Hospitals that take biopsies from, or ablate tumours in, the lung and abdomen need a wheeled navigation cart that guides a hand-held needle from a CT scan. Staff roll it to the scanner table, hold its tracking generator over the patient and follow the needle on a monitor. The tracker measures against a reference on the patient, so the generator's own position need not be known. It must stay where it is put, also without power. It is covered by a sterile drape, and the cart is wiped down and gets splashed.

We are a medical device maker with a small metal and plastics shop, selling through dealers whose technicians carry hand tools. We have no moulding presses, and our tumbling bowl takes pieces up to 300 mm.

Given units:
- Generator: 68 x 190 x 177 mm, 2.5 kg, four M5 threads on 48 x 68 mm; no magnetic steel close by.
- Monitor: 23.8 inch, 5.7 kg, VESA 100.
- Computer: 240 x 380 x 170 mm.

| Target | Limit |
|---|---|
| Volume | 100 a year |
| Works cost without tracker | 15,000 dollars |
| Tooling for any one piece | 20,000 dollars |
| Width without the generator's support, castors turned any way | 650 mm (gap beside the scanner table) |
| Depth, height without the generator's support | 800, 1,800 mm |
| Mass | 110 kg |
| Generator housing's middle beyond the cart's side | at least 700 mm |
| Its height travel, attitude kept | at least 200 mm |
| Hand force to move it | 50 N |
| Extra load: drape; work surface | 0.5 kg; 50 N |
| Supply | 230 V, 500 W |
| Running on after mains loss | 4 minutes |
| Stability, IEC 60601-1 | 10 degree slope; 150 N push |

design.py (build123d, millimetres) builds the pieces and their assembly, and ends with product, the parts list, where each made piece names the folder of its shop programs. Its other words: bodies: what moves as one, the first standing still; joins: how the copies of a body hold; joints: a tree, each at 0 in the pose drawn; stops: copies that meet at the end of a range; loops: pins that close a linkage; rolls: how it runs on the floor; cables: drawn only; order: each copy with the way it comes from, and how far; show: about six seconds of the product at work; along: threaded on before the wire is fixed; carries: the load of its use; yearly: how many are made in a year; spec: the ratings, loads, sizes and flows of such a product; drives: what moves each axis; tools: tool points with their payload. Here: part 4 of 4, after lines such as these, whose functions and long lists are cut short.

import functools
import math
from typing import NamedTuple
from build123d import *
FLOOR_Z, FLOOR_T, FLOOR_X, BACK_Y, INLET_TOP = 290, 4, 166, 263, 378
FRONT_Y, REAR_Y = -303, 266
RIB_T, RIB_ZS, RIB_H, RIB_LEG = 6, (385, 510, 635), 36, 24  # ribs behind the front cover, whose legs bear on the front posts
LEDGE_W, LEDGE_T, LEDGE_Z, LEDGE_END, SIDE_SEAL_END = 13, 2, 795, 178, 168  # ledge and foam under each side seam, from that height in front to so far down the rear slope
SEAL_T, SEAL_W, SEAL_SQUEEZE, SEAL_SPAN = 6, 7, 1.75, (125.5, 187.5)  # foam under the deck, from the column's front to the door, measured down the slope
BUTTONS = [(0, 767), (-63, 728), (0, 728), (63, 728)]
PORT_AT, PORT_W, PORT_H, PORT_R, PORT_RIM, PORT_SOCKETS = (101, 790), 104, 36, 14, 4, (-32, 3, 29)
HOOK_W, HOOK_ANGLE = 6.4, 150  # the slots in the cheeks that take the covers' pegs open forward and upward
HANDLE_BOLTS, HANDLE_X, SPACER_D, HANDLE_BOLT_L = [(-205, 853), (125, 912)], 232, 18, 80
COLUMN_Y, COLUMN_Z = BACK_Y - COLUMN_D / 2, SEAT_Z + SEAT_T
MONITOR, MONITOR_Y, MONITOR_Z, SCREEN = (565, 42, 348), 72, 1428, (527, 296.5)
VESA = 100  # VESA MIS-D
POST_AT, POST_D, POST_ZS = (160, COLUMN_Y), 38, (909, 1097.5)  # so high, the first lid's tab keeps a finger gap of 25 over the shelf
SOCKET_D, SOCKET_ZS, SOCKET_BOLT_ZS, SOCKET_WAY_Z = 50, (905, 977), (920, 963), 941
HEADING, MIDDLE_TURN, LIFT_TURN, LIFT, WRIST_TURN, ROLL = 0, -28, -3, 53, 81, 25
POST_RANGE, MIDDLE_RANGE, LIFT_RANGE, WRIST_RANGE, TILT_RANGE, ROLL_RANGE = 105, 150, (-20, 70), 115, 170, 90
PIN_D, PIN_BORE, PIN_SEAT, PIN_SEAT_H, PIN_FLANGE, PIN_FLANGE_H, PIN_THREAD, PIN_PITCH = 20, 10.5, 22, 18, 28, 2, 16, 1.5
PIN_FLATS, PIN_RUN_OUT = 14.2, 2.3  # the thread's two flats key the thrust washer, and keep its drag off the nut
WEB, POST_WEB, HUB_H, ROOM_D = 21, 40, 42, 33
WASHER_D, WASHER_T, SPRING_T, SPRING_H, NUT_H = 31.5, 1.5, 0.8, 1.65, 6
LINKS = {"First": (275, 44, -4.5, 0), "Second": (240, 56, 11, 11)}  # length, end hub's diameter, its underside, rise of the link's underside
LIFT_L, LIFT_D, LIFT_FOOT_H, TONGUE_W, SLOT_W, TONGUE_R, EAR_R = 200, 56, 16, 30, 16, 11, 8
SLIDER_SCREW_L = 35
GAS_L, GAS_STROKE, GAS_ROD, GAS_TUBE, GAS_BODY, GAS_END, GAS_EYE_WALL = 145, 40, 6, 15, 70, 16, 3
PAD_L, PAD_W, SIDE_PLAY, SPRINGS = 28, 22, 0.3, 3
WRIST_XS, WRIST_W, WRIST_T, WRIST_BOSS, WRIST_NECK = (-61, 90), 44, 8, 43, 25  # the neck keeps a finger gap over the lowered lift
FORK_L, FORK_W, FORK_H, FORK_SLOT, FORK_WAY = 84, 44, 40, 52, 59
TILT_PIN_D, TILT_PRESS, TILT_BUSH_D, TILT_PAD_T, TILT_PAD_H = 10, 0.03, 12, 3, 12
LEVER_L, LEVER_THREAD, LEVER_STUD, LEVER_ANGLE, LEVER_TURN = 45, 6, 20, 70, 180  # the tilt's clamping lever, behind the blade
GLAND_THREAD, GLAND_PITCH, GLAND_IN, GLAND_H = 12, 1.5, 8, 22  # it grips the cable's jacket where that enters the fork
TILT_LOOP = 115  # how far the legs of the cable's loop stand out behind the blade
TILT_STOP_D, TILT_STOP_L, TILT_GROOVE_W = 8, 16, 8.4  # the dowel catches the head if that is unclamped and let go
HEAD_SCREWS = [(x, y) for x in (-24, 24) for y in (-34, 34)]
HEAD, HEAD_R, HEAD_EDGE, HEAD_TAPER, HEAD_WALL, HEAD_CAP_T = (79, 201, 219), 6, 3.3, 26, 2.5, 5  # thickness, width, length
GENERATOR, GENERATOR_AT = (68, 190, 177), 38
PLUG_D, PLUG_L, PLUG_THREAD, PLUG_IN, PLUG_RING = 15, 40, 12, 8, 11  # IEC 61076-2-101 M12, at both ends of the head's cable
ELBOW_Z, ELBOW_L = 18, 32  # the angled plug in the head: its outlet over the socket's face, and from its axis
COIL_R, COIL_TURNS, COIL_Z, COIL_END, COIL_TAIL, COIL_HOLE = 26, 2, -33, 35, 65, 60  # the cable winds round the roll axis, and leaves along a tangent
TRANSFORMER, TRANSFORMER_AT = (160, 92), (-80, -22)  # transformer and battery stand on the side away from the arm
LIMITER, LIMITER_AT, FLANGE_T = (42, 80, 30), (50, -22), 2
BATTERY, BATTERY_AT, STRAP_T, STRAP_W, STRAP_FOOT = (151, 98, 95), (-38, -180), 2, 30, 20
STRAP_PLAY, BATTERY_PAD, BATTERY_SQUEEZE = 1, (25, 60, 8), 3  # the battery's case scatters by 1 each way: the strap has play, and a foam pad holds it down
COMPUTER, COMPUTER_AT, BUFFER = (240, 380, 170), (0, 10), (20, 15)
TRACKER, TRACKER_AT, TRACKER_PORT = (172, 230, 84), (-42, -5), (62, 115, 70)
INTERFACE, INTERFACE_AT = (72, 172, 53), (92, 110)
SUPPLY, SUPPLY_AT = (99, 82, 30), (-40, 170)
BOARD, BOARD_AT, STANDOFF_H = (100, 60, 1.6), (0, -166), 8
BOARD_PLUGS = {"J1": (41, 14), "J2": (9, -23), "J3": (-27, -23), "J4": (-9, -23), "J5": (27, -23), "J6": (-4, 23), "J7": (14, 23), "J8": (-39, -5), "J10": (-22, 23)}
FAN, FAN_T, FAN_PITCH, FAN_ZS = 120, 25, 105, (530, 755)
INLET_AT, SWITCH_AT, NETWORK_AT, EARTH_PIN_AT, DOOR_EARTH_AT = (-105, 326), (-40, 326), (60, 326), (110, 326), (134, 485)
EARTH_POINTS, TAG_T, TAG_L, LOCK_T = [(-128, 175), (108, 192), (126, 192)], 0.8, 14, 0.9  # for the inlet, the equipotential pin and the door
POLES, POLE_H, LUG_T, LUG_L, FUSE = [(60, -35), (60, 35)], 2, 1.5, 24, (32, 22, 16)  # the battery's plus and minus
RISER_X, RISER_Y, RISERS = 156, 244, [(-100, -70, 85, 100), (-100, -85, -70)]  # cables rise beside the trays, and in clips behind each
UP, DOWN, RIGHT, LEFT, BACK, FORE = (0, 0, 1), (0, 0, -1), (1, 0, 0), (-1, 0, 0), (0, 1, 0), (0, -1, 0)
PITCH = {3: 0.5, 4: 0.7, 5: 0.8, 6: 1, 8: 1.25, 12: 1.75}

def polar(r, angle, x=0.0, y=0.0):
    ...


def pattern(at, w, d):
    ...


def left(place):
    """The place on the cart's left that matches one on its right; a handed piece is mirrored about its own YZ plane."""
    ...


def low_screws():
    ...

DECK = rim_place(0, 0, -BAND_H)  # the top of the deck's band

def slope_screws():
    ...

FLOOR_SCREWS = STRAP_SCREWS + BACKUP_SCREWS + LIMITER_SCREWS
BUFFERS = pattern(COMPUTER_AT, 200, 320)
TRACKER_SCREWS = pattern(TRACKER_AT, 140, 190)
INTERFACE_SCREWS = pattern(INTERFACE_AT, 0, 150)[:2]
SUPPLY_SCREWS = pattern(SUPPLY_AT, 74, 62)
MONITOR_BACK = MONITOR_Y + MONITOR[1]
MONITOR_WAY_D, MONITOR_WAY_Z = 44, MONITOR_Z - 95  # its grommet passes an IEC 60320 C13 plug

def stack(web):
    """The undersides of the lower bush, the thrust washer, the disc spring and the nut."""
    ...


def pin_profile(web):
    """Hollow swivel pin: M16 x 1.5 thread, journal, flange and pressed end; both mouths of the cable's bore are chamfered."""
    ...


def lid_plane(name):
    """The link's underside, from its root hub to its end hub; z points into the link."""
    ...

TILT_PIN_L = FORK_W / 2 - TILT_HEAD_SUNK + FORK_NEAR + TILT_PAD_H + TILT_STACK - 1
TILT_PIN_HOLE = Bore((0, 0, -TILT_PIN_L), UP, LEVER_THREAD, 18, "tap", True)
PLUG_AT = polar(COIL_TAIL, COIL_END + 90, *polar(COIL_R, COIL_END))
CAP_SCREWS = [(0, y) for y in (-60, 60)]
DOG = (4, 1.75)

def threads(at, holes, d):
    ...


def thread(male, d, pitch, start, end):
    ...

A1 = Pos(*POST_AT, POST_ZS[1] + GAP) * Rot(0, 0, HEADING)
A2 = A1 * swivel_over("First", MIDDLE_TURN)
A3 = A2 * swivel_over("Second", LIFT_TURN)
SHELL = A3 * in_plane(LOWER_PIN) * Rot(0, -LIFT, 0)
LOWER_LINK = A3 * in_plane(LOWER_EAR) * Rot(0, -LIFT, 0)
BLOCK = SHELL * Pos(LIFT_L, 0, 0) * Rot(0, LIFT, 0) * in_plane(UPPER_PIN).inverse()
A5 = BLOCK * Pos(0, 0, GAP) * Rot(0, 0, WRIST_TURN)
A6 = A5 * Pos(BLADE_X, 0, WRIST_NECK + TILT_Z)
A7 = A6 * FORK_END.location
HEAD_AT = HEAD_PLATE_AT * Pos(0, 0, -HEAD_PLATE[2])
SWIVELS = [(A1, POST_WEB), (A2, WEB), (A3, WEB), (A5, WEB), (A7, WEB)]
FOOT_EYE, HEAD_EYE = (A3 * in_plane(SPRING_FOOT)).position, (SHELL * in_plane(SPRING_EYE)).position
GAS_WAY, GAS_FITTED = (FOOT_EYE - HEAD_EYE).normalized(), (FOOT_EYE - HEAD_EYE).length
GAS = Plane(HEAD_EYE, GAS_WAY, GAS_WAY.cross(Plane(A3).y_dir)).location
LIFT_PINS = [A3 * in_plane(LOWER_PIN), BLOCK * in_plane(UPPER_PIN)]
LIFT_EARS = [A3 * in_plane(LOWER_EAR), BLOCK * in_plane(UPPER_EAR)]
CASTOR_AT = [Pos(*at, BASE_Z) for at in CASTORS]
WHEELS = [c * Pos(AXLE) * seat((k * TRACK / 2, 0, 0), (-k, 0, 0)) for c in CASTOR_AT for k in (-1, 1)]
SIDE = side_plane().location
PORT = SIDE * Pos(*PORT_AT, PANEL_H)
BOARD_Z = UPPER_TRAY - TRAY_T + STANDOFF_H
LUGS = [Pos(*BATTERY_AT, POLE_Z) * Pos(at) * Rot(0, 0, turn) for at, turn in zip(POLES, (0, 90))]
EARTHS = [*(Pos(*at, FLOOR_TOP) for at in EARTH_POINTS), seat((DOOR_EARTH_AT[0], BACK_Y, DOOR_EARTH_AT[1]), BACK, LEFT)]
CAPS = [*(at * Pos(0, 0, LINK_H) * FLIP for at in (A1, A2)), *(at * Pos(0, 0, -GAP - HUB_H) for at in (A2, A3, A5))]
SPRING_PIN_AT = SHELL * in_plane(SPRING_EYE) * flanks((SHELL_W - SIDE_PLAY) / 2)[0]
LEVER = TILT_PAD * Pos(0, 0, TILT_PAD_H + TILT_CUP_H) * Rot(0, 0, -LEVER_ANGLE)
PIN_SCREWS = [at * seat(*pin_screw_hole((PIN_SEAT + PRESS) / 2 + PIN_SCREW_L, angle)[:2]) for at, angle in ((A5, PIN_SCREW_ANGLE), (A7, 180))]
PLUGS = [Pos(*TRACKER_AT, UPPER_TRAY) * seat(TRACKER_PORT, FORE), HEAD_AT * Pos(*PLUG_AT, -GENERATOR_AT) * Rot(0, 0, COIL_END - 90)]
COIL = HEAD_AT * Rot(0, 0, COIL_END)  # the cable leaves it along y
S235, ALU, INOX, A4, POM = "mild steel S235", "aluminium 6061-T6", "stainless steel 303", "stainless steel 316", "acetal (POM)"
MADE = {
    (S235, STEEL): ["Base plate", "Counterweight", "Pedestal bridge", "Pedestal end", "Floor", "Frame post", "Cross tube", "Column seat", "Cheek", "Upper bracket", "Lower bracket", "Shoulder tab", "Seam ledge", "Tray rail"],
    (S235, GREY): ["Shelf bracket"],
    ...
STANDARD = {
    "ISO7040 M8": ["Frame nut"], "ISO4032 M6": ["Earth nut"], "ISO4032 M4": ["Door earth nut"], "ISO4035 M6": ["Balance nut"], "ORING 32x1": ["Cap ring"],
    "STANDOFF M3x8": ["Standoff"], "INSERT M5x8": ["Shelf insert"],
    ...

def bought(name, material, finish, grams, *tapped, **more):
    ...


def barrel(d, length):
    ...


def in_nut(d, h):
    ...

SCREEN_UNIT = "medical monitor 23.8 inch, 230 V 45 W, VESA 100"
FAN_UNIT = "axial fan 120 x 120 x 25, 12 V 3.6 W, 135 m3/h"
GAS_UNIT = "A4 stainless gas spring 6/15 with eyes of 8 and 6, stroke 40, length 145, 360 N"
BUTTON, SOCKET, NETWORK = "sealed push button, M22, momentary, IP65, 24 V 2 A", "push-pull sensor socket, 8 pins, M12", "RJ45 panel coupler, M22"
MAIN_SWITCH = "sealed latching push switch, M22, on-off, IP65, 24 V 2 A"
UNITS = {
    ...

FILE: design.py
    "Transformer": bought("toroidal medical isolation transformer 230 V / 230 V, 800 VA, with thermal fuse", "copper", "black plastic", 6500),
    "Inrush limiter": bought("enclosed inrush current limiter for transformers, 230 V 16 A, 23 A peak, with bypass relay and thermal fuse", "PC V0", "black plastic", 110),
    "Battery": bought("high-rate sealed lead-acid battery 12 V 12 Ah, M5 insert terminals", "ABS", "dark grey plastic", 3600,
                      *(thread(False, 5, 0.8, (*at, BATTERY[2] + POLE_H), (*at, BATTERY[2] + POLE_H - 9)) for at in POLES)),
    "Battery pad": bought(f"self-adhesive soft EPDM foam tape {BATTERY_PAD[0]} x {BATTERY_PAD[2]}", "foam", "black rubber", 1.5),
    "Battery fuse": bought("covered terminal fuse holder for an M5 pole, with its fuse, 32 V 60 A", "PA6", "black plastic", 40),
    "Battery lug": bought("tubular cable lug 10 mm2, M5", "copper", "tin", 5),
    "Backup unit": bought("charger and inverter unit 230 V 750 VA 600 W, with output fuses, deep-discharge cut-out, USB port and remote on/off input", "aluminium", "aluminium", 1800),
    "Computer": bought("medical computer with graphics card and remote power switch input, 230 V 350 W", "steel DC01", "black paint", 6500, *threads(COMPUTER_AT, BUFFERS, 6)),
    "Tracker unit": bought("electromagnetic tracker control unit, 230 V 60 W", "aluminium", "white paint", 2000, *threads(TRACKER_AT, TRACKER_SCREWS, 4),
                           thread(False, PLUG_THREAD, 1, TRACKER_PORT, Vector(TRACKER_PORT) - (0, PLUG_IN + 1, 0))),
    "Cable plug": bought("circular plug M12, 12 crimp contacts, screw lock", "PA6", "black plastic", 10, barrel(PLUG_THREAD, PLUG_IN)),
    "Head plug": bought("angled circular plug M12, 12 pins, screw lock, moulded onto its lead", "PA6", "black plastic", 14, barrel(PLUG_THREAD, PLUG_IN)),
    "Sensor interface": bought("isolated sensor interface unit, 3 ports", "aluminium", "white paint", 600, *threads(INTERFACE_AT, INTERFACE_SCREWS, 4)),
    "Power supply": bought("enclosed power supply 12 V 50 W, 4.2 A, 99 x 82 x 30", "aluminium", "aluminium", 230, *threads(SUPPLY_AT, SUPPLY_SCREWS, 3)),
    "Field generator": bought("planar field generator, potted coils, M12 socket", "epoxy", "white plastic", 2500, *(thread(False, 5, 0.8, (*at, 0), (*at, -15)) for at in HEAD_SCREWS),
                              *(thread(False, 4, 0.7, (*at, -GENERATOR[2]), (*at, 8 - GENERATOR[2])) for at in CAP_SCREWS),
                              thread(False, PLUG_THREAD, 1, (*PLUG_AT, 0), (*PLUG_AT, -PLUG_IN - 1))),
    "Monitor case": bought(SCREEN_UNIT, "ABS", "#e4e4e7 plastic", 4300, *(thread(False, 4, 0.7, (x, MONITOR[1], z), (x, MONITOR[1] - 10, z)) for x, z in pattern((0, 0), VESA, VESA))),
    "Screen": bought(SCREEN_UNIT, "glass", "#232324 plastic", 1400),
    "Mouse": bought("wireless mouse", "ABS", "black plastic", 80),
    "Fan frame": bought(FAN_UNIT, "PBT-GF30", "black plastic", 100),
    "Fan rotor": bought(FAN_UNIT, "PBT-GF30", "dark grey plastic", 70),
    "Mains inlet": bought("medical mains inlet C14 with filter, two T 5 A fuses and two-pole switch, 250 V 10 A", "PA6", "black plastic", 30),
    "Main switch": bought(MAIN_SWITCH, "stainless steel 304", "stainless steel", 34, barrel(22, 16)),
    "Main switch nut": bought(MAIN_SWITCH, "brass", "nickel", 5, in_nut(22, 3)),
    "Network socket": bought(NETWORK, "PA6", "black plastic", 15, barrel(22, 16)),
    "Network nut": bought(NETWORK, "PA6", "black plastic", 2, in_nut(22, 3)),
    "Earth pin": bought("equipotential pin DIN 42801, M6", "brass", "nickel", 10, barrel(6, 12)),
    "Earth tag": bought("ring terminal M4", "copper", "tin", 1),
    "Earth washer": bought("spring lock washer M4, DIN 127 B, 4.1 x 7.6 x 0.9", "spring steel", "zinc steel", 0.2),
    "Button": bought(BUTTON, "stainless steel 304", "#eef0f2 paint", 34, barrel(22, 16)),
    "Button nut": bought(BUTTON, "brass", "nickel", 5, in_nut(22, 3)),
    "Sensor socket": bought(SOCKET, "PPSU", "black plastic", 6, barrel(12, 16)),
    "Socket nut": bought(SOCKET, "brass", "nickel", 1, in_nut(12, 2.5)),
    "Buffer": bought("rubber buffer 20 x 15, M6 stud and tapped hole", "rubber", "black rubber", 14, thread(True, 6, 1, (0, 0, BUFFER[1]), (0, 0, BUFFER[1] + 10)), in_nut(6, 8)),
    "Grommet": bought("push-in rubber grommet with a lead-in, bore 8, for a 12 mm hole in a 3 mm panel", "rubber", "black rubber", 1, flexible=True),
    "Cable grommet": bought("push-in rubber grommet with a lead-in, bore 40, for a 44 mm hole in a 3 mm panel", "rubber", "grey rubber", 4, flexible=True),
    "Deck grommet": bought("push-in rubber grommet with a lead-in and a skin, for a 20 mm hole in a 3 mm panel", "rubber", "black rubber", 2, flexible=True),
    "Seam tape": bought("self-adhesive EPDM foam tape 3 x 1", "foam", "black rubber", 0.3),
    "Side seal": bought(f"self-adhesive soft EPDM foam tape {LEDGE_W} x {SEAL_T}, watertight", "foam", "black rubber", 6),
    "Hole plug": bought("snap-in hole plug 16, flat, for panels to 6.4 thick", "PA6", "#cfd0d4 plastic", 1, flexible=True),
    "Tube plug": bought("ribbed insert for square tube 25 x 25 x 2", "LDPE", "black plastic", 3),  # drawn without its ribs
    "Edge clip": bought("push-on edge clip with an open cable holder, for sheet of 1 to 2 mm", "PA6", "black plastic", 1),
    "Post screw": bought("set screw with a dog point, ISO 4028 M6 x 8", "stainless steel 304", "stainless steel", 1, thread(True, 6, 1, (0, 0, 0), (0, 0, DOG[1] - 8))),
    "Wrist dowel": bought("dowel pin 5 m6 x 18, A4 stainless, ISO 2338", A4, "stainless steel", 2.8),
    "Tilt dowel": bought(f"dowel pin {TILT_STOP_D} m6 x {TILT_STOP_L}, A4 stainless, ISO 2338", A4, "stainless steel", 6.3),
    "Swivel bush": bought("flanged composite bush 20 x 23 x 11.5, flange 30", "steel DC01", "tin", 11),  # PTFE-lined: friction 0.05 to 0.1 under the arm's moment
    "Wrist bush": bought("flanged polymer bush 20 x 23 x 11.5", "PA6", "dark grey plastic", 2),  # both polymer bushes are of a filled bearing compound that bears 80 MPa
    "Tilt bush": bought("polymer sleeve bush 10 x 12 x 20", "PA6", "dark grey plastic", 1),
    "Disc spring": bought("stainless disc spring 31.5 x 16.3 x 0.8, 1.85 high when free", "stainless spring steel 301", "stainless steel", 3.6),
    "Swivel nut": bought("slotted round nut M16 x 1.5, DIN 70852", "stainless steel 304", "stainless steel", 15, thread(False, PIN_THREAD, PIN_PITCH, (0, 0, 0), (0, 0, NUT_H))),
    "Lift spring": bought("steel disc spring 16 x 8.2 x 0.6, 1.05 high when free, 410 N", "spring steel", "blackened steel", 0.7),
    "Tilt spring": bought("A4 stainless disc spring 20 x 10.2 x 1.1, 1.55 high when free, 1400 N", A4, "stainless steel", 2),
    "Tilt lever": bought("adjustable clamping lever M6 x 20, lever 45 mm, nylon, A4 stud", "PA6-GF30", "#cfd0d4 plastic", 18,
                         thread(True, LEVER_THREAD, PITCH[LEVER_THREAD], (0, 0, 0), (0, 0, -LEVER_STUD))),
    "Lift washer": bought("large washer ISO 7093 M5", "stainless steel 304", "stainless steel", 1.4),
    "Balance screw": bought(f"fully threaded socket head cap screw M6 x {SLIDER_SCREW_L}, A4-70", A4, "stainless steel", 9, barrel(6, SLIDER_SCREW_L)),
    "Gas spring tube": bought(GAS_UNIT, A4, "stainless steel", 45),
    "Gas spring rod": bought(GAS_UNIT, A4, "stainless steel", 22),
}
PIECES = {name: {"folder": name.lower().replace(" ", "_"), "material": material, "finish": finish} for (material, finish), names in MADE.items() for name in names}
PIECES |= {name: {"bought": size} for size, names in STANDARD.items() for name in names} | UNITS
for name in ("Top cap", "Bottom cap"):
    PIECES[name]["folder"] = "hub_cap"
for name in ("Head screw", "Head cap screw", "Hatch screw", "Pin screw", "Blade screw", "Lift screw", "Balance nut", "Slider pin"):
    PIECES[name]["material"] = A4
for name in ("Front screw", "Foot screw", "Head screw", "Pin screw"):
    PIECES[name]["finish"] = "blackened steel"
for name in ("Hatch screw", "Lift screw", "Blade screw", "Lid screw", "Head cap screw", "Monitor screw", "Column screw", "Door screw", "Balance nut", "Slider pin"):
    PIECES[name]["finish"] = "stainless steel"
PIECES["Spring clip"] |= {"material": "phosphor bronze", "finish": "bronze"}  # not magnetic, as it lies by the field generator
for name, web in (("Post pin", POST_WEB), ("Middle pin", WEB), ("Swivel pin", WEB), ("Wrist pin", WEB)):
    PIECES[name]["threads"] = [thread(True, PIN_THREAD, PIN_PITCH, (0, 0, pin_profile(web)[3][1] - PIN_RUN_OUT), (0, 0, stack(web)[3]))]
PIECES["Tilt pin"]["threads"] = [thread(False, LEVER_THREAD, TILT_PIN_HOLE.pitch, TILT_PIN_HOLE.at, (0, 0, TILT_PIN_HOLE.depth - TILT_PIN_L))]


def of(name, *numbers):
    return [f"{name}-{n}" for n in numbers or (1,)]


def first(name, count):
    return of(name, *range(1, count + 1))


def stop_dowels(k):
    return of("Wrist dowel", k - 3) if k > 3 else []


def bushes(k):
    return pair("Wrist bush", k - 3) if k > 3 else pair("Swivel bush", k)


def turning(k):
    """What turns with the pin of swivel k, counted from the post."""
    return [("Post pin-1", "Middle pin-1", "Swivel pin-1", *pair("Wrist pin", 1))[k - 1], *(f"{name}-{k}" for name in ("Thrust washer", "Disc spring", "Swivel nut")), *stop_dowels(k)]


def pair(name, k):
    return of(name, 2 * k - 1, 2 * k)


BODIES = {
    "cart": [],
    "first link": ["First link-1", "First lid-1", *of("Lid screw", 1, 2, 3), "Top cap-1", "Bottom cap-1", *of("Cap ring", 1, 3), *turning(1), *bushes(2)],
    "second link": ["Second link-1", "Second lid-1", *of("Lid screw", 4, 5, 6), "Top cap-2", "Bottom cap-2", *of("Cap ring", 2, 4), *turning(2), *bushes(3)],
    "lift base": ["Lift base-1", "Slider-1", "Slider pin-1", "Balance screw-1", "Balance nut-1", *turning(3), *pair("Lift bush", 1), *pair("Link pin", 1)],
    "lift shell": ["Lift shell-1", "Spring pin-1", "Spring clip-1", *first("Lift spring", 2 * SPRINGS), *(c for name in ("Stop roller", "Lift pin", "Lift pad", "Lift washer", "Lift screw") for c in pair(name, 1))],
    "lower link": ["Lower link-1", *first("Link bush", 4)],
    "spring tube": ["Gas spring tube-1"],
    "spring rod": ["Gas spring rod-1"],
    "wrist block": ["Wrist block-1", "Bottom cap-3", "Cap ring-5", *bushes(4), *pair("Lift bush", 2), *pair("Link pin", 2)],
    "wrist": ["Wrist plate-1", "Blade-1", "Tilt bush-1", *pair("Friction disc", 1), *pair("Blade screw", 1), "Pin screw-1", *turning(4)],
    "fork": ["Fork-1", "Tilt pad-1", "Tilt pin-1", *first("Tilt spring", SPRINGS), "Tilt cup-1", "Tilt dowel-1", "Cable gland-1", "Pin screw-2", *turning(5)],
    "tilt lever": ["Tilt lever-1"],
    "head": ["Head plate-1", "Head shell-1", "Head cap-1", "Field generator-1", "Head plug-1", "Head hatch-1", *pair("Hatch screw", 1),
             *first("Head spacer", 4), *first("Head screw", 4), *pair("Head cap screw", 1), *bushes(5)],
    **{f"castor {k}": of("Castor body", k) for k in range(1, 5)},
    **{f"wheel {k}": of("Castor wheel", k) + of("Castor tyre", k) for k in range(1, 9)},
}
TRAY_CLIPS = [first("Edge clip", 4), of("Edge clip", 5, 6, 7)]
PIN_HOLDERS = ["First link-1", "Second link-1", "Lift base-1", "Wrist plate-1", "Fork-1"]
BUSH_HOLDERS = ["Post-1", "First link-1", "Second link-1", "Wrist block-1", "Head plate-1"]
CAPPED = [("Top cap-1", "First link-1"), ("Top cap-2", "Second link-1"), ("Bottom cap-1", "First link-1"), ("Bottom cap-2", "Second link-1"), ("Bottom cap-3", "Wrist block-1")]


def joined(kind, copies, to):
    return [[copy, to, kind] for copy in copies]


# The welds are MIG fillets, stitched on the ledges; the blocks, legs, studs and control panel are solvent-bonded, the cover's ribs and flanges
# bonded with methacrylate, the friction linings with epoxy.
JOINS = [
    *joined("weld", ["Counterweight-1", "Pedestal bridge-1", *pair("Pedestal end", 1)], "Base plate-1"), *joined("weld", pair("Pedestal end", 1), "Pedestal bridge-1"),
    *joined("weld", first("Frame post", 4), "Floor-1"), *joined("weld", of("Frame post", 1, 3), "Cross tube-1"), *joined("weld", of("Frame post", 2, 4), "Column seat-1"),
    *(j for k in (1, 2) for j in joined("weld", [*pair("Frame post", k), "Column seat-1"], f"Cheek-{k}")),
    *(j for k in range(1, 5) for j in joined("weld", [f"Upper bracket-{k}", f"Lower bracket-{k}"], f"Frame post-{k}")),
    *(j for k in range(1, 5) for j in joined("weld", pair("Frame post", 2 - k % 2), f"Tray rail-{k}")),
    *(j for k in (1, 2) for j in joined("weld", [f"Shoulder tab-{k}", f"Seam ledge-{k}"], f"Cheek-{k}")),
    *joined("glue", first("Cover rib", len(RIB_ZS)) + pair("Cover flange", 1), "Front cover-1"),
    *joined("glue", first("Skirt block", 4), "Base cover-1"), *joined("glue", [*of("Cover block", 1, 3), *pair("Deck leg", 1)], "Deck-1"),
    *joined("glue", [*of("Cover block", 2, 4), "Control panel-1"], "Front cover-1"), *([f"Cover peg-{k}", f"Cover block-{k}", "press"] for k in range(1, 5)),
    *joined("glue", first("Panel stud", 4), "Right panel-1"), *joined("glue", of("Panel stud", 5, 6, 7, 8), "Left panel-1"),
    *(j for k in range(1, 9) for j in joined("snap", [f"Panel stud-{k}", "Right surround-1" if k < 5 else "Left surround-1"], f"Grommet-{k}")),
    *joined("press", first("Standoff", 4), "Tray-2"),
    *joined("press", first("Shelf insert", 4), "Shelf-1"), *joined("snap", pair("Hole plug", 1), "Column-1"), ["Tube plug-1", "Frame post-1", "press"], ["Tube plug-2", "Frame post-3", "press"],
    ["Cable grommet-1", "Column-1", "snap"], ["Deck grommet-1", "Deck-1", "snap"], ["Mouse-1", "Shelf-1", "rests"],
    *(j for k, holder in enumerate(PIN_HOLDERS, 1) for j in joined("press", [turning(k)[0], *stop_dowels(k)], holder)),
    *(j for k, holder in enumerate(BUSH_HOLDERS, 1) for j in joined("press", bushes(k), holder)),
    *(j for k, both_sides in enumerate(CAPPED, 1) for j in joined("press", both_sides, f"Cap ring-{k}")),  # the O-ring is only squeezed between the two
    *joined("clamp", TRAY_CLIPS[0], "Tray-1"), *joined("clamp", TRAY_CLIPS[1], "Tray-2"),
    *joined("glue", ["Deck seal-1", "Seam tape-1"], "Deck-1"), *([f"Side seal-{k}", f"Seam ledge-{k}", "glue"] for k in (1, 2)), ["Battery pad-1", "Battery strap-1", "glue"],  # by their own adhesive
    *joined("press", pair("Socket dowel", 1), "Post socket-1"),
    *joined("press", pair("Lift bush", 1) + pair("Link pin", 1), "Lift base-1"), *joined("press", pair("Lift bush", 2) + pair("Link pin", 2), "Wrist block-1"),
    *joined("press", first("Link bush", 4), "Lower link-1"), ["Slider pin-1", "Slider-1", "press"], ["Tilt pin-1", "Fork-1", "press"],
    ["Tilt bush-1", "Blade-1", "press"], ["Tilt dowel-1", "Fork-1", "press"], *joined("glue", pair("Friction disc", 1), "Blade-1"),
]


def way(place, direction):
    """A direction of a placed piece, in the cart's axes."""
    return tuple((place * Pos(direction)).position - place.position)


def hinge(name, on, moves, place, axis, span=None, **more):
    return {"name": name, "type": "hinge", "on": on, "moves": moves, "at": tuple(place.position), "axis": way(place, axis), **({"range": span} if span else {}), **more}


def swivel(name, on, moves, k, half, pose, **more):
    """The nut squeezes the disc spring by 0.2, which presses the hub between its two bushes' flanges with 285 N."""
    return hinge(name, on, moves, SWIVELS[k - 1][0], UP, [-half - pose, half - pose], holds_by=[f"Thrust washer-{k}", bushes(k)[1]], **more)


LIFT_SPAN = [limit - LIFT for limit in LIFT_RANGE]
JOINTS = [
    swivel("post swivel", "cart", "first link", 1, POST_RANGE, 0),
    swivel("middle swivel", "first link", "second link", 2, MIDDLE_RANGE, MIDDLE_TURN),  # in some poses the folded arm meets the column or the monitor first
    swivel("lift swivel", "second link", "lift base", 3, MIDDLE_RANGE, LIFT_TURN),
    # The gas spring, set by the balance screw, carries the weight; the friction flanges hold only what is left over
    hinge("lift", "lift base", "lift shell", SHELL, FORE, LIFT_SPAN, holds_by=["Lift bush-2", "Lift pad-1"]),
    hinge("level", "lift shell", "wrist block", LIFT_PINS[1], BACK, holds_by=["Lift bush-4", "Lift pad-2"]),
    hinge("lower link", "lift base", "lower link", LOWER_LINK, FORE),
    hinge("spring eye", "lift shell", "spring tube", GAS, FORE),
    {"name": "gas spring", "type": "slide", "on": "spring tube", "moves": "spring rod", "at": tuple(FOOT_EYE), "axis": tuple(GAS_WAY), "range": [GAS_L - GAS_STROKE - GAS_FITTED, GAS_L - GAS_FITTED]},
    swivel("wrist swivel", "wrist block", "wrist", 4, WRIST_RANGE, WRIST_TURN),
    hinge("tilt clamp", "fork", "tilt lever", LEVER, UP, [0, LEVER_TURN]) | {"type": "screw", "pitch": PITCH[LEVER_THREAD]},
    hinge("head tilt", "wrist", "fork", A6, FORE, [0, TILT_RANGE], holds_by=["Friction disc-2", "Tilt pad-1"], after={"tilt clamp": LEVER_TURN}),
    swivel("head roll", "fork", "head", 5, ROLL_RANGE, -ROLL, after={"head tilt": 60}),  # with less tilt, the wrist plate limits the roll
    *(hinge(f"castor {k}", "cart", f"castor {k}", place, UP) for k, place in enumerate(CASTOR_AT, 1)),
    *(hinge(f"wheel {k}", f"castor {(k + 1) // 2}", f"wheel {k}", Pos(place.position), RIGHT) for k, place in enumerate(WHEELS, 1)),
]
STOPPED = {name: [*(stop_dowels(k) or [PIN_HOLDERS[k - 1]]), BUSH_HOLDERS[k - 1]] for k, name in enumerate(("post swivel", "middle swivel", "lift swivel", "wrist swivel", "head roll"), 1)}
STOPPED |= {"lift": ["Stop roller-1", "Lower link-1"], "head tilt": ["Tilt dowel-1", "Blade-1"]}


def put(copies, direction=UP, travel=60, place=Location()):
    return {"put": [copies] if isinstance(copies, str) else copies, "from": way(place, direction), "travel": travel}


def group(name, base, *steps):
    return {"group": name, "steps": [{"put": [base] if isinstance(base, str) else base}, *steps]}


def bushed(k):
    place = SWIVELS[k - 1][0]
    return [put(bushes(k)[0], UP, 20, place), put(bushes(k)[1], DOWN, 165 if k == 1 else 40, place)]

def pinned(k):
    return [put([turning(k)[0], *stop_dowels(k)], *((UP, 90) if k < 3 else (DOWN, 30)), SWIVELS[k - 1][0])]


def locked(k):
    return [put(copy, DOWN, 165 if k == 1 else 40, SWIVELS[k - 1][0]) for copy in turning(k)[1:4]]


def capped(k):
    cap = CAPPED[k - 1][0]
    return [group(cap, cap, put(f"Cap ring-{k}", UP, 10, CAPS[k - 1])), put(f"@{cap}", DOWN, 10, CAPS[k - 1])]


def from_flanks(name, k, place, travel=20):
    return [put(copy, side, travel, place) for copy, side in zip(pair(name, k), (FORE, BACK))]


def lidded(k, name, place):
    lid = place * lid_plane(name).location
    return [put(f"{name} lid-1", DOWN, 20, lid), put(of("Lid screw", 3 * k - 2, 3 * k - 1, 3 * k), DOWN, 20, lid)]


def side_steps(k, name, out, *fittings):
    """One side of the cabinet: k counts right, left. The frame is still open above, in front and behind, for the handle's bolts."""
    place, low, high = (p if k == 1 else left(p) for p in (SIDE, *(s.location for s in slope_screws())))
    grommets = of("Grommet", *range(4 * k - 3, 4 * k + 1))
    return [group(f"{name} surround", f"{name} surround-1", put(grommets, UP, 15, place), *fittings), put(f"@{name} surround", out, 150),
            put(of("Surround screw", *range(6 * k - 5, 6 * k - 1)), UP, 20, place), put(f"Surround screw-{6 * k - 1}", UP, 20, low), put(f"Surround screw-{6 * k}", UP, 20, high),
            put(pair("Handle spacer", k), out, 100), put(f"{name} handle-1", out, 100), put(pair("Handle bolt", k), -Vector(out), HANDLE_BOLT_L + 10)]


def hooked(cover):
    """A cover's pegs slide down into the cheeks' slots."""
    return {"put": [cover], "path": [(0, *polar(40, HOOK_ANGLE)), (0, -90, 50)]}


def tray_in(k):
    return [put(f"@tray {k}", BACK, 500), put(pair("Tray screw", k), BACK, 20)]


# Medium threadlocker goes on the castors' stems, the swivel nuts and the screws of the lift, pins, blade, head, socket, post, column, handles and floor; the tilt lever's stud is greased.
# The balance nut isn't drawn tight: tweezers hold it while its screw runs through, and wicking threadlocker then makes both turn as one.
# Paint is masked on the brakes' faces and windows, and where the earth tags, the trays' ears, the column and the frame's bolts bear.
# With the arm straight out and the castors turned inward, 115 N m right the cart: 84 N at the head, nearly twice what sets the arm.
# The track is too narrow for the side push of IEC 60601-1 9.4.2.3, so the column carries its "no pushing" sign (ISO 7010 P017)
ORDER = [
    {"put": ["Base plate-1"]}, put("Pedestal bridge-1"), put("Pedestal end-1", FORE), put("Pedestal end-2", BACK), put("Counterweight-1"),
    *(put([f"Castor stem-{k}", f"Castor body-{k}", *pair("Castor wheel", k), *pair("Castor tyre", k)], DOWN, 40) for k in range(1, 5)),
    group("base cover", "Base cover-1", put(first("Skirt block", 4), DOWN, 40)), put("@base cover", UP, 200), put(first("Skirt screw", 4), DOWN, 30),
    group("frame", "Floor-1", put(first("Frame post", 4)), put(first("Tray rail", 4), BACK, 450), put("Cross tube-1", FORE), put("Column seat-1"),
          put(of("Upper bracket", 1, 2) + of("Lower bracket", 1, 2), RIGHT), put(of("Upper bracket", 3, 4) + of("Lower bracket", 3, 4), LEFT),
          *(put(f"{name}-{k}", out) for name in ("Cheek", "Seam ledge", "Shoulder tab") for k, out in ((1, RIGHT), (2, LEFT)))),
    put("@frame"), put(pair("Tube plug", 1), UP, 15), put(first("Frame bolt", 6), UP, 30),
    put("Mains inlet-1", BACK), put(pair("Inlet screw", 1), BACK, 20), put(["Main switch-1", "Network socket-1", "Earth pin-1"], BACK, 40), put(["Main switch nut-1", "Network nut-1", "Earth nut-1"], FORE, 30),
    *(put(first(name, 3), UP, 100) for name in ("Earth tag", "Earth washer", "Earth screw")),
    put("Transformer-1", LEFT, 180), put(["Battery-1", "Backup unit-1", "Inrush limiter-1"], UP, 100),
    put("Transformer bolt-1", UP, 120), put(first("Frame nut", 7), DOWN, 20),
    group("strap", "Battery strap-1", put("Battery pad-1", DOWN, 110)), put("@strap", UP, 110), put(first("Floor screw", len(FLOOR_SCREWS)), UP, 120),
    put(["Battery fuse-1", "Battery lug-1"]), put(pair("Pole screw", 1)),
    put("Column-1"), put(first("Column bolt", 4), DOWN, 30), put(pair("Side seal", 1), (0, -0.6, 0.8), 30),
    *side_steps(1, "Right", RIGHT, put("Port plate-1", UP, 20, SIDE), put(first("Sensor socket", 3), UP, 30, SIDE), put("Port backing-1", DOWN, 20, SIDE), put(first("Socket nut", 3), DOWN, 30, SIDE)),
    *side_steps(2, "Left", LEFT),
    *(group(f"block {k}", f"Cover block-{k}", put(f"Cover peg-{k}", RIGHT if k < 3 else LEFT, 20)) for k in range(1, 5)),
    group("deck", "Deck-1", put("@block 1", DOWN), put("@block 3", DOWN), put([*pair("Deck leg", 1), "Deck seal-1"], DOWN), put("Seam tape-1", FORE, 10), put("Deck grommet-1", UP, 15, DECK.location)),
    hooked("@deck"), put(pair("Block screw", 1), DOWN, 30),
    group("tray 1", "Tray-1", put(TRAY_CLIPS[0], BACK, 15), put(first("Buffer", 4)), put("Computer-1"), put(first("Buffer screw", 4), DOWN, 20)), *tray_in(1),
    group("tray 2", "Tray-2", put(TRAY_CLIPS[1], BACK, 15), put(first("Standoff", 4), DOWN, 15), put(["Tracker unit-1", "Sensor interface-1", "Power supply-1", "Panel board-1"]),
          put(first("Unit screw", 6) + first("Supply screw", 4), DOWN, 20), put(first("Board screw", 4), UP, 20)), *tray_in(2),
    group("front", "Front cover-1", put("Control panel-1", BACK), put("@block 2", BACK), put("@block 4", BACK),
          put(pair("Cover flange", 1), BACK), put(first("Cover rib", len(RIB_ZS)), BACK), put(first("Button", 4), FORE, 40), put(first("Button nut", 4), BACK, 40)),
    hooked("@front"), put(pair("Front screw", 1), UP, 20, low_screws()[0].location),
    put("Cable grommet-1", FORE, 15), put("Shelf bracket-1", FORE), put(first("Bracket screw", 4), FORE, 20), put("Foot cover-1", (0, -0.8, 0.35), 10), put(first("Foot screw", 4), FORE, 30),
    group("shelf", "Shelf-1", put(first("Shelf insert", 4), DOWN, 20)), put("@shelf"), put(first("Shelf screw", 4), DOWN, 20), put("Mouse-1"),
    group("monitor", ["Monitor case-1", "Screen-1"], put("Monitor bracket-1", BACK), put(first("VESA screw", 4), BACK, 20)), put("@monitor", FORE, 100),
    put(pair("Monitor screw", 1), RIGHT, 20), put(pair("Monitor screw", 2), LEFT, 20), put("Column cap-1"), put(first("Column screw", 4), UP, 20),
    group("first link", "First link-1", *pinned(1), *bushed(2)),
    group("post", "Post-1", *bushed(1), put("@first link", UP, 70), *locked(1)),
    group("socket", "Post socket-1", put("@post", UP, 80), put(pair("Post screw", 1), BACK, 20), put([*pair("Socket dowel", 1), "Cable sleeve-1"], LEFT, 70)),
    put("@socket", RIGHT), put(pair("Socket bolt", 1), LEFT, 200), put(pair("Hole plug", 1), LEFT, 20),
    group("second link", "Second link-1", *pinned(2), *bushed(3)), put("@second link"), *locked(2),
    group("gas spring", ["Gas spring tube-1", "Gas spring rod-1"], put("Slider-1", LEFT, 20, A3), put("Slider pin-1", FORE, 20, A3)),
    group("wrist block", "Wrist block-1", *bushed(4), *from_flanks("Lift bush", 2, A3)),
    group("lift", "Lift base-1", *pinned(3), *from_flanks("Lift bush", 1, A3), put("Balance nut-1", RIGHT, 30, A3), put("@gas spring", RIGHT, 50, A3), put("Balance screw-1", UP, 45),
          put("Lower link-1", DOWN, 50, SHELL), *from_flanks("Link pin", 1, A3), *from_flanks("Link bush", 1, A3),
          put("@wrist block", RIGHT, 60, A3), *from_flanks("Link pin", 2, A3), *from_flanks("Link bush", 2, A3),
          *from_flanks("Stop roller", 1, A3), put("Lift shell-1", UP, 70, SHELL), put(pair("Lift pad", 1), BACK, 60, A3),
          put(["Spring pin-1", *pair("Lift pin", 1)], FORE, 60, A3), put("Spring clip-1", LEFT, 15, SPRING_PIN_AT),
          *(put(of("Lift spring", k, k + SPRINGS), BACK, 20, A3) for k in range(1, SPRINGS + 1)), *(put(pair(name, 1), BACK, 20, A3) for name in ("Lift washer", "Lift screw"))),
    put("@lift"), *locked(3),
    group("wrist", "Wrist plate-1", *pinned(4), put("Pin screw-1", UP, 20, PIN_SCREWS[0]), put("Blade-1"), put(pair("Blade screw", 1), DOWN, 30), put("Tilt bush-1", BACK, 30, A6), *from_flanks("Friction disc", 1, A6)),
    put("@wrist"), *locked(4),
    group("head plate", "Head plate-1", *bushed(5)),
    group("fork", "Fork-1", {"put": ["Tilt pad-1"], "path": [way(A6, (0, -TILT_PAD_H, 0)), (0, 0, 50)]}, *pinned(5), put("Pin screw-2", UP, 20, PIN_SCREWS[1]),
          put("@head plate", DOWN, 50, A7), *locked(5)),
    put("@fork", UP, 90), put(["Tilt pin-1", "Tilt dowel-1"], FORE, 55, A6),
    *(put(copy, BACK, 25, A6) for copy in (*first("Tilt spring", SPRINGS), "Tilt cup-1", "Tilt lever-1")),
    # The head's cable is drawn through the fork, its gland and the open arm here. Its plug goes in by the shell's rear hole, and is seated and locked through the hatch.
    group("head", "Head shell-1", put("Field generator-1", DOWN, 220, A7), put("Head cap-1", DOWN, 20, A7), put(pair("Head cap screw", 1), DOWN, 20, A7),
          put(first("Head spacer", 4), UP, 45, A7), {"put": ["Head plug-1"], "path": [way(COIL, move) for move in ((0, 0, PLUG_IN + 1), (-10, -43, 0), (-16, -11, 0), (0, 0, 45))]}),
    put("@head", DOWN, 50, A7), *({"put": [f"Head screw-{k}"], "path": [way(A7, (0, 0, 60)), way(HEAD_AT, (0, 3 * y, 0))]} for k, (_, y) in enumerate(HEAD_SCREWS, 1)),
    put("Cable gland-1", BACK, 25, A6), put("Cable plug-1", BACK, 20),
    put("Head hatch-1", LEFT, 5, HEAD_AT), put(pair("Hatch screw", 1), LEFT, 12, HEAD_AT),
    *lidded(1, "First", A1), *lidded(2, "Second", A2), *(step for k in range(1, 6) for step in capped(k)),
    group("right panel", "Right panel-1", put(first("Panel stud", 4), DOWN, 20, SIDE)), put("@right panel", UP, 30, SIDE),
    group("left panel", "Left panel-1", put(of("Panel stud", 5, 6, 7, 8), DOWN, 20, left(SIDE))), put("@left panel", UP, 30, left(SIDE)),
    group("door", "Door-1", *(put([f"Fan frame-{k}", f"Fan rotor-{k}"], FORE) for k in (1, 2)), put(first("Fan screw", 8), BACK, 20),
          put("Door earth screw-1", BACK, 20), *(put(copy, FORE, 20) for copy in ("Earth tag-4", "Earth washer-4", "Door earth nut-1"))), put("@door", BACK), put(first("Door screw", 4), BACK, 20),
]


def laid(d, finish, *corners):
    """A cable in the cart that runs straight from corner to corner, with a bend at each."""
    points = [Vector(c) for c in corners]
    ways = [(b - a).normalized() for a, b in zip(points, points[1:])]
    stations = [(points[0], ways[0])]
    for point, a, b in zip(points[1:], ways, ways[1:]):
        reach = 3.5 * d * math.tan(math.radians(a.get_angle(b)) / 2) + 1
        stations += [(point - a * reach, a), (point + b * reach, b)]
    return {"d": d, "finish": finish, "through": [["cart", tuple(at), tuple(to)] for at, to in [*stations, (points[-1], ways[-1])]]}


def led(body, place, *stations):
    return [[body, tuple((place * Pos(at)).position), way(place, Vector(to).normalized())] for at, to in stations]


def through_link(name, body, place):
    """Out of the root pin, along the channel in a slack wave, and up into the next pin. Nothing clamps it, so a swivel's twist spreads over both links."""
    length, _, under, rise = LINKS[name]
    wave = [((share * length, 0, z), RIGHT) for share, z in ((0.38, rise + 6), (0.62, 26))]
    return led(body, place, ((-3, 0, 16), UP), ((9, 0, 28.4), RIGHT), ((30, 0, 27), RIGHT), *wave, ((length - 34, 0, under + 8.5), RIGHT), ((length - 9, 0, under + 5), RIGHT), ((length + 3, 0, under + 17), UP))


def coil(start, end):
    """Quarter turns of the coil in the head, which rises from the generator to the plug's outlet."""
    rise = (ELBOW_Z - GENERATOR_AT - COIL_Z) / (4 * COIL_TURNS)
    return [((*polar(COIL_R, 90 * k), COIL_Z + k * rise), (*polar(COIL_R * math.pi / 2, 90 * k + 90), rise)) for k in range(start, end)]


def plug(ref, aside=0.0, top=700):
    """Up from a plug of the panel board."""
    x, y = BOARD_PLUGS[ref]
    return [(BOARD_AT[0] + x + aside, BOARD_AT[1] + y, z) for z in (BOARD_Z + BOARD[2] + 7, top)]


def tag_end(k):
    return tuple((EARTHS[k] * Pos(0, TAG_L, 1.6)).position)


def on(place, *points):
    return [tuple((place * Pos(at)).position) for at in points]


MAINS, DATA, LOW, EARTH = "black rubber", "grey rubber", "red rubber", "#7fb83a rubber"
TWIN = [(-1.25, LOW), (1.25, MAINS)]  # two leads side by side
COMPUTER_BACK = COMPUTER_AT[1] + COMPUTER[1] / 2
DRIP_LOOP = [(128, 690), (142, 690), (162, 660), (195, 660)]  # the sensor leads hang below their interface before they enter it, as (x, z)
HEAD_CABLE = laid(4, DATA, *on(PLUGS[0], (0, 0, PLUG_L), (0, 0, PLUG_L + 16)), (20, 215, 825), (20, COLUMN_Y, 838), (20, COLUMN_Y, SOCKET_WAY_Z), (POST_AT[0], COLUMN_Y, SOCKET_WAY_Z), (*POST_AT, 1000))
HEAD_CABLE["through"] += [
    *through_link("First", "first link", A1), *through_link("Second", "second link", A2),
    *led("lift base", A3, ((0, 0, 0), UP), ((0, 0, 40), UP)),
    *led("lift shell", SHELL, ((6, 0, 8.5), RIGHT), ((20, 0, 9), RIGHT), ((56, 0, 16), RIGHT), ((92, 0, 9), RIGHT), ((LIFT_L - 10, 0, 9), RIGHT)),
    *led("wrist block", BLOCK, ((-42, 0, -20), RIGHT), ((-31.5, 0, -27.5), (1, 0, -2)), ((-20, 0, -35), RIGHT), ((-9, 0, -37), RIGHT), ((3, 0, -25), UP)),
    # A free loop behind the blade opens as the head tilts.
    *led("wrist", A5, ((0, 0, 17), UP), ((0, 0, WRIST_NECK + 17), UP), ((-2, 14, WRIST_NECK + 31), BACK), ((-2, TILT_LOOP, WRIST_NECK + 27), BACK)),
    *led("fork", A6, *(((FORK_WAY, y, 0), FORE) for y in (TILT_LOOP, FORK_W / 2 + GLAND_H, 12)), ((FORK_WAY + 13, -1, 0), RIGHT)),
    # The coil takes the roll by bending: at the stops its radius changes by 3.
    *led("fork", COIL, ((0, 3, COIL_Z + 12.5), DOWN), ((0, -9.5, COIL_Z), FORE), ((COIL_R / 2, -9.5 - COIL_R / 2, COIL_Z), RIGHT), *coil(0, 4)),
    *led("head", COIL, *coil(4, 4 * COIL_TURNS + 1), ((COIL_R, COIL_TAIL - ELBOW_L, ELBOW_Z - GENERATOR_AT), BACK)),
]

# Supply rails
#   230 V, 3.5 A: inlet (two fuses, filter, two-pole switch) -> inrush limiter (23 A peak) -> isolation transformer -> backup unit -> computer, monitor, tracker unit, power supply
#   12 V, 50 A: battery <-> 60 A fuse on its plus pole <-> backup unit, by 10 mm2 leads with bolted lugs; it bridges a mains failure for five minutes
#   12 V, 4.2 A: power supply -> panel board J1 -> fans (J6, J7, switched by Q1, 0.3 A each), and its 5 V regulator
# Earth
#   inlet, equipotential pin and door each have a lead to a screw of their own in the floor; column and base are bonded through bare bolted faces
#   the arm's joints insulate, and its one cable carries extra-low voltage only
# Signals
#   buttons -> panel board J2 to J5; panel board J8 (USB-B, with a TVS array) -> computer; panel board J10 -> the computer's remote power switch
#   each kind of lead has a keyed series of its own at the panel board: supply JST VH, buttons JST XH, fans Molex KK 254, remote switch JST PH
#   backup unit -> computer (USB): mains lost and charge left; the computer warns, shuts down in time and then has the unit switch itself off
#   main switch -> the backup unit's remote on/off input: open, it stops the inverter and cuts all four outputs, on mains and on battery
#   computer -> monitor (DisplayPort), tracker unit (USB), network socket
#   tracker unit -> field generator, through the column, the post and every joint of the arm; sensor sockets -> sensor interface -> tracker unit
# No axis has a motor, brake or encoder, so the main switch at the rear and the standby button are the whole stop circuit.
# The head's cable is a torsion-rated lead of its own, with a plug at each end; the contacts unlatch from the lower plug to pass through the arm.
# The other plugs, and the slack that lets door and trays come out, aren't drawn
CABLES = [
    laid(7, MAINS, (-105, BACK_Y - 28, 334), (-105, 205, 334), (-110, 74, 312), (LIMITER_AT[0], 74, 312), (LIMITER_AT[0], LIMITER_AT[1] + LIMITER[1] / 2, 312)),
    laid(7, MAINS, (LIMITER_AT[0], LIMITER_AT[1] - LIMITER[1] / 2, 312), (LIMITER_AT[0], -100, 312), (*polar(TRANSFORMER[0] / 2, -50, *TRANSFORMER_AT), 325)),
    laid(3, EARTH, (-105, BACK_Y - 28, 311), (-105, 218, 311), (-128, 206, 298), tag_end(0)),
    laid(3, EARTH, (110, BACK_Y - 12, 326), (110, 234, 326), (108, 220, 297), tag_end(1)),
    laid(3, EARTH, tag_end(2), (126, 222, 297), (134, 246, 330), (134, 246, 435), (134, BACK_Y - 2.5, 455), tag_end(3)),
    laid(7, MAINS, (*polar(TRANSFORMER[0] / 2, 60, *TRANSFORMER_AT), 350), (-40, 92, 350)),
    laid(6.2, LOW, *on(LUGS[0], (10 + FUSE[0], 0, 8), (72, 0, 8)), (60, 62, 374), (60, 92, 374)),
    laid(6.2, MAINS, *on(LUGS[1], (LUG_L, 0, 4.5), (LUG_L + 11, 0, 4.5)), (30, 62, 374), (30, 92, 374)),
    *(laid(1.6, finish, (SWITCH_AT[0] + k, BACK_Y - 30, SWITCH_AT[1]), (SWITCH_AT[0] + k, 205, SWITCH_AT[1])) for k, finish in TWIN),
    laid(4, DATA, (-70, 190, 381), (-70, 190, 404), (-70, RISER_Y, 404), (-70, RISER_Y, 480), (-85, 225, 505), (-85, COMPUTER_BACK - 3, 505)),
    laid(7, MAINS, (30, 208, 365), (30, RISER_Y, 365), (85, RISER_Y, 395), (85, RISER_Y, 485), (85, COMPUTER_BACK - 3, 485)),
    laid(7, MAINS, (-80, 110, 360), (-RISER_X, 110, 360), (-RISER_X, 60, 700), (-128, 60, 712)),
    laid(6, MAINS, (-80, 150, 360), (-RISER_X, 150, 360), (-RISER_X, 160, 672), (-89.5, 160, 672)),
    laid(7, MAINS, (-40, 208, 365), (-40, RISER_Y, 365), (-100, RISER_Y, 395), (-100, RISER_Y, 832), (-20, COLUMN_Y, 832), (-20, COLUMN_Y, 1100), (-5, COLUMN_Y + 6, 1250),
         (-5, COLUMN_Y + 6, MONITOR_WAY_Z), (-5, 180, MONITOR_WAY_Z), (-40, 145, MONITOR_WAY_Z), (-40, MONITOR_BACK, MONITOR_WAY_Z)),
    laid(6, DATA, (-85, COMPUTER_BACK - 3, 565), (-85, RISER_Y, 565), (-85, RISER_Y, 770), (-75, 222, 822), (0, 228, 824), (0, COLUMN_Y, 900), (5, COLUMN_Y + 6, 1250),
         (5, COLUMN_Y + 6, MONITOR_WAY_Z), (5, 180, MONITOR_WAY_Z), (40, 145, MONITOR_WAY_Z), (40, MONITOR_BACK, MONITOR_WAY_Z)),
    laid(5, DATA, (60, BACK_Y - 26, 326), (60, 222, 326), (100, 222, 360), (100, RISER_Y, 400), (100, RISER_Y, 510), (85, 225, 535), (85, COMPUTER_BACK - 3, 535)),
    laid(4, DATA, (-85, COMPUTER_BACK - 3, 535), (-85, 225, 535), (-70, RISER_Y, 560), (-70, RISER_Y, 700), (-110, 150, 700), (-110, 110, 700)),
    laid(4, DATA, (-85, COMPUTER_BACK - 3, 520), (-85, 218, 520), (-129, 218, 520), (-129, 170, 520), (-RISER_X, 20, 540), (-RISER_X, -150, 710), *plug("J8", top=725)[::-1]),
    laid(3, DATA, (-85, COMPUTER_BACK - 3, 485), (-85, 214, 485), (-129, 214, 485), (-129, 170, 485), (8 - RISER_X, 0, 505), (8 - RISER_X, -130, 685), *plug("J10")[::-1]),
    laid(4, LOW, (9.5, 150, 672), (50, 150, 672), (50, -115, 690), *plug("J1")[::-1]),
    *(laid(1.6, finish, *plug("J6", k, 760), (k - 4, 190, 760), (k + 50, 218, 800), (k + 54, BACK_Y - FAN_T, 800)) for k, finish in TWIN),
    *(laid(1.6, finish, *plug("J7", k, 750), (k + 72, 205, 750), (k + 72, 233, 700), (k + 72, 233, 600), (k + 54, BACK_Y - FAN_T, 578)) for k, finish in TWIN),
    *(laid(1.6, finish, *plug(f"J{n}", k, 715), (k + x, -235, z), (k + x, FRONT_Y + 27, z)) for n, (x, z) in enumerate(BUTTONS, 2) for k, finish in TWIN),
    laid(5, DATA, (44, -30, 700), (92, -30, 690), (92, 24, 690)),
    *(laid(4, DATA, *((x, PORT_AT[0] + u, z) for x, z in DRIP_LOOP), *on(PORT, (u, 0, -60), (u, 0, -20))) for u in PORT_SOCKETS),
    HEAD_CABLE,
]

product = {
    "name": "Needle puncture navigation cart",
    "yearly": 100,
    "pieces": PIECES,
    "bodies": BODIES,
    "joins": JOINS,
    "joints": JOINTS,
    "stops": [{"joint": j["name"], "at": end, "between": STOPPED[j["name"]]} for j in JOINTS if j["name"] in STOPPED for end in j["range"]],
    "loops": [{"between": ["lower link", "wrist block"], "at": tuple(LIFT_EARS[1].position), "axis": way(A3, BACK)},
              {"between": ["spring rod", "lift base"], "at": tuple(FOOT_EYE), "axis": way(A3, BACK)}],
    "rolls": {"along": FORE, "wheels": [[f"wheel {k}", f"Castor tyre-{k}"] for k in range(1, 9)]},
    "drives": [],  # every axis is set by hand and held by friction
    "cables": CABLES,
    "order": ORDER,
    "tools": [{"on": "Head plate-1", "at": tuple((HEAD_AT * Pos(0, 0, -HEAD[2] / 2)).position), "payload_kg": 0.5}],  # a sterile drape, over the head's own mass
    "carries": [{"on": ["Shelf-1"], "newtons": 50}],
    "show": [{"move": {"roll": 300}, "seconds": 1},
             {"move": {"post swivel": -35, "middle swivel": 45, "lift swivel": -20, "wrist swivel": -WRIST_TURN}, "seconds": 1.5},
             {"move": {"lift": LIFT_SPAN[0], "head roll": ROLL, "tilt clamp": LEVER_TURN}, "seconds": 1.5},
             {"move": {"head tilt": 40, "head roll": -20}, "seconds": 1},
             {"move": {name: 0 for name in STOPPED}, "seconds": 1.5},
             {"move": {"tilt clamp": 0}, "seconds": 0.5}],
    "spec": {"grams": 103000, "volts": 230, "watts": 500, "mates": [["Monitor bracket-1", "VESA 100"]]},
}
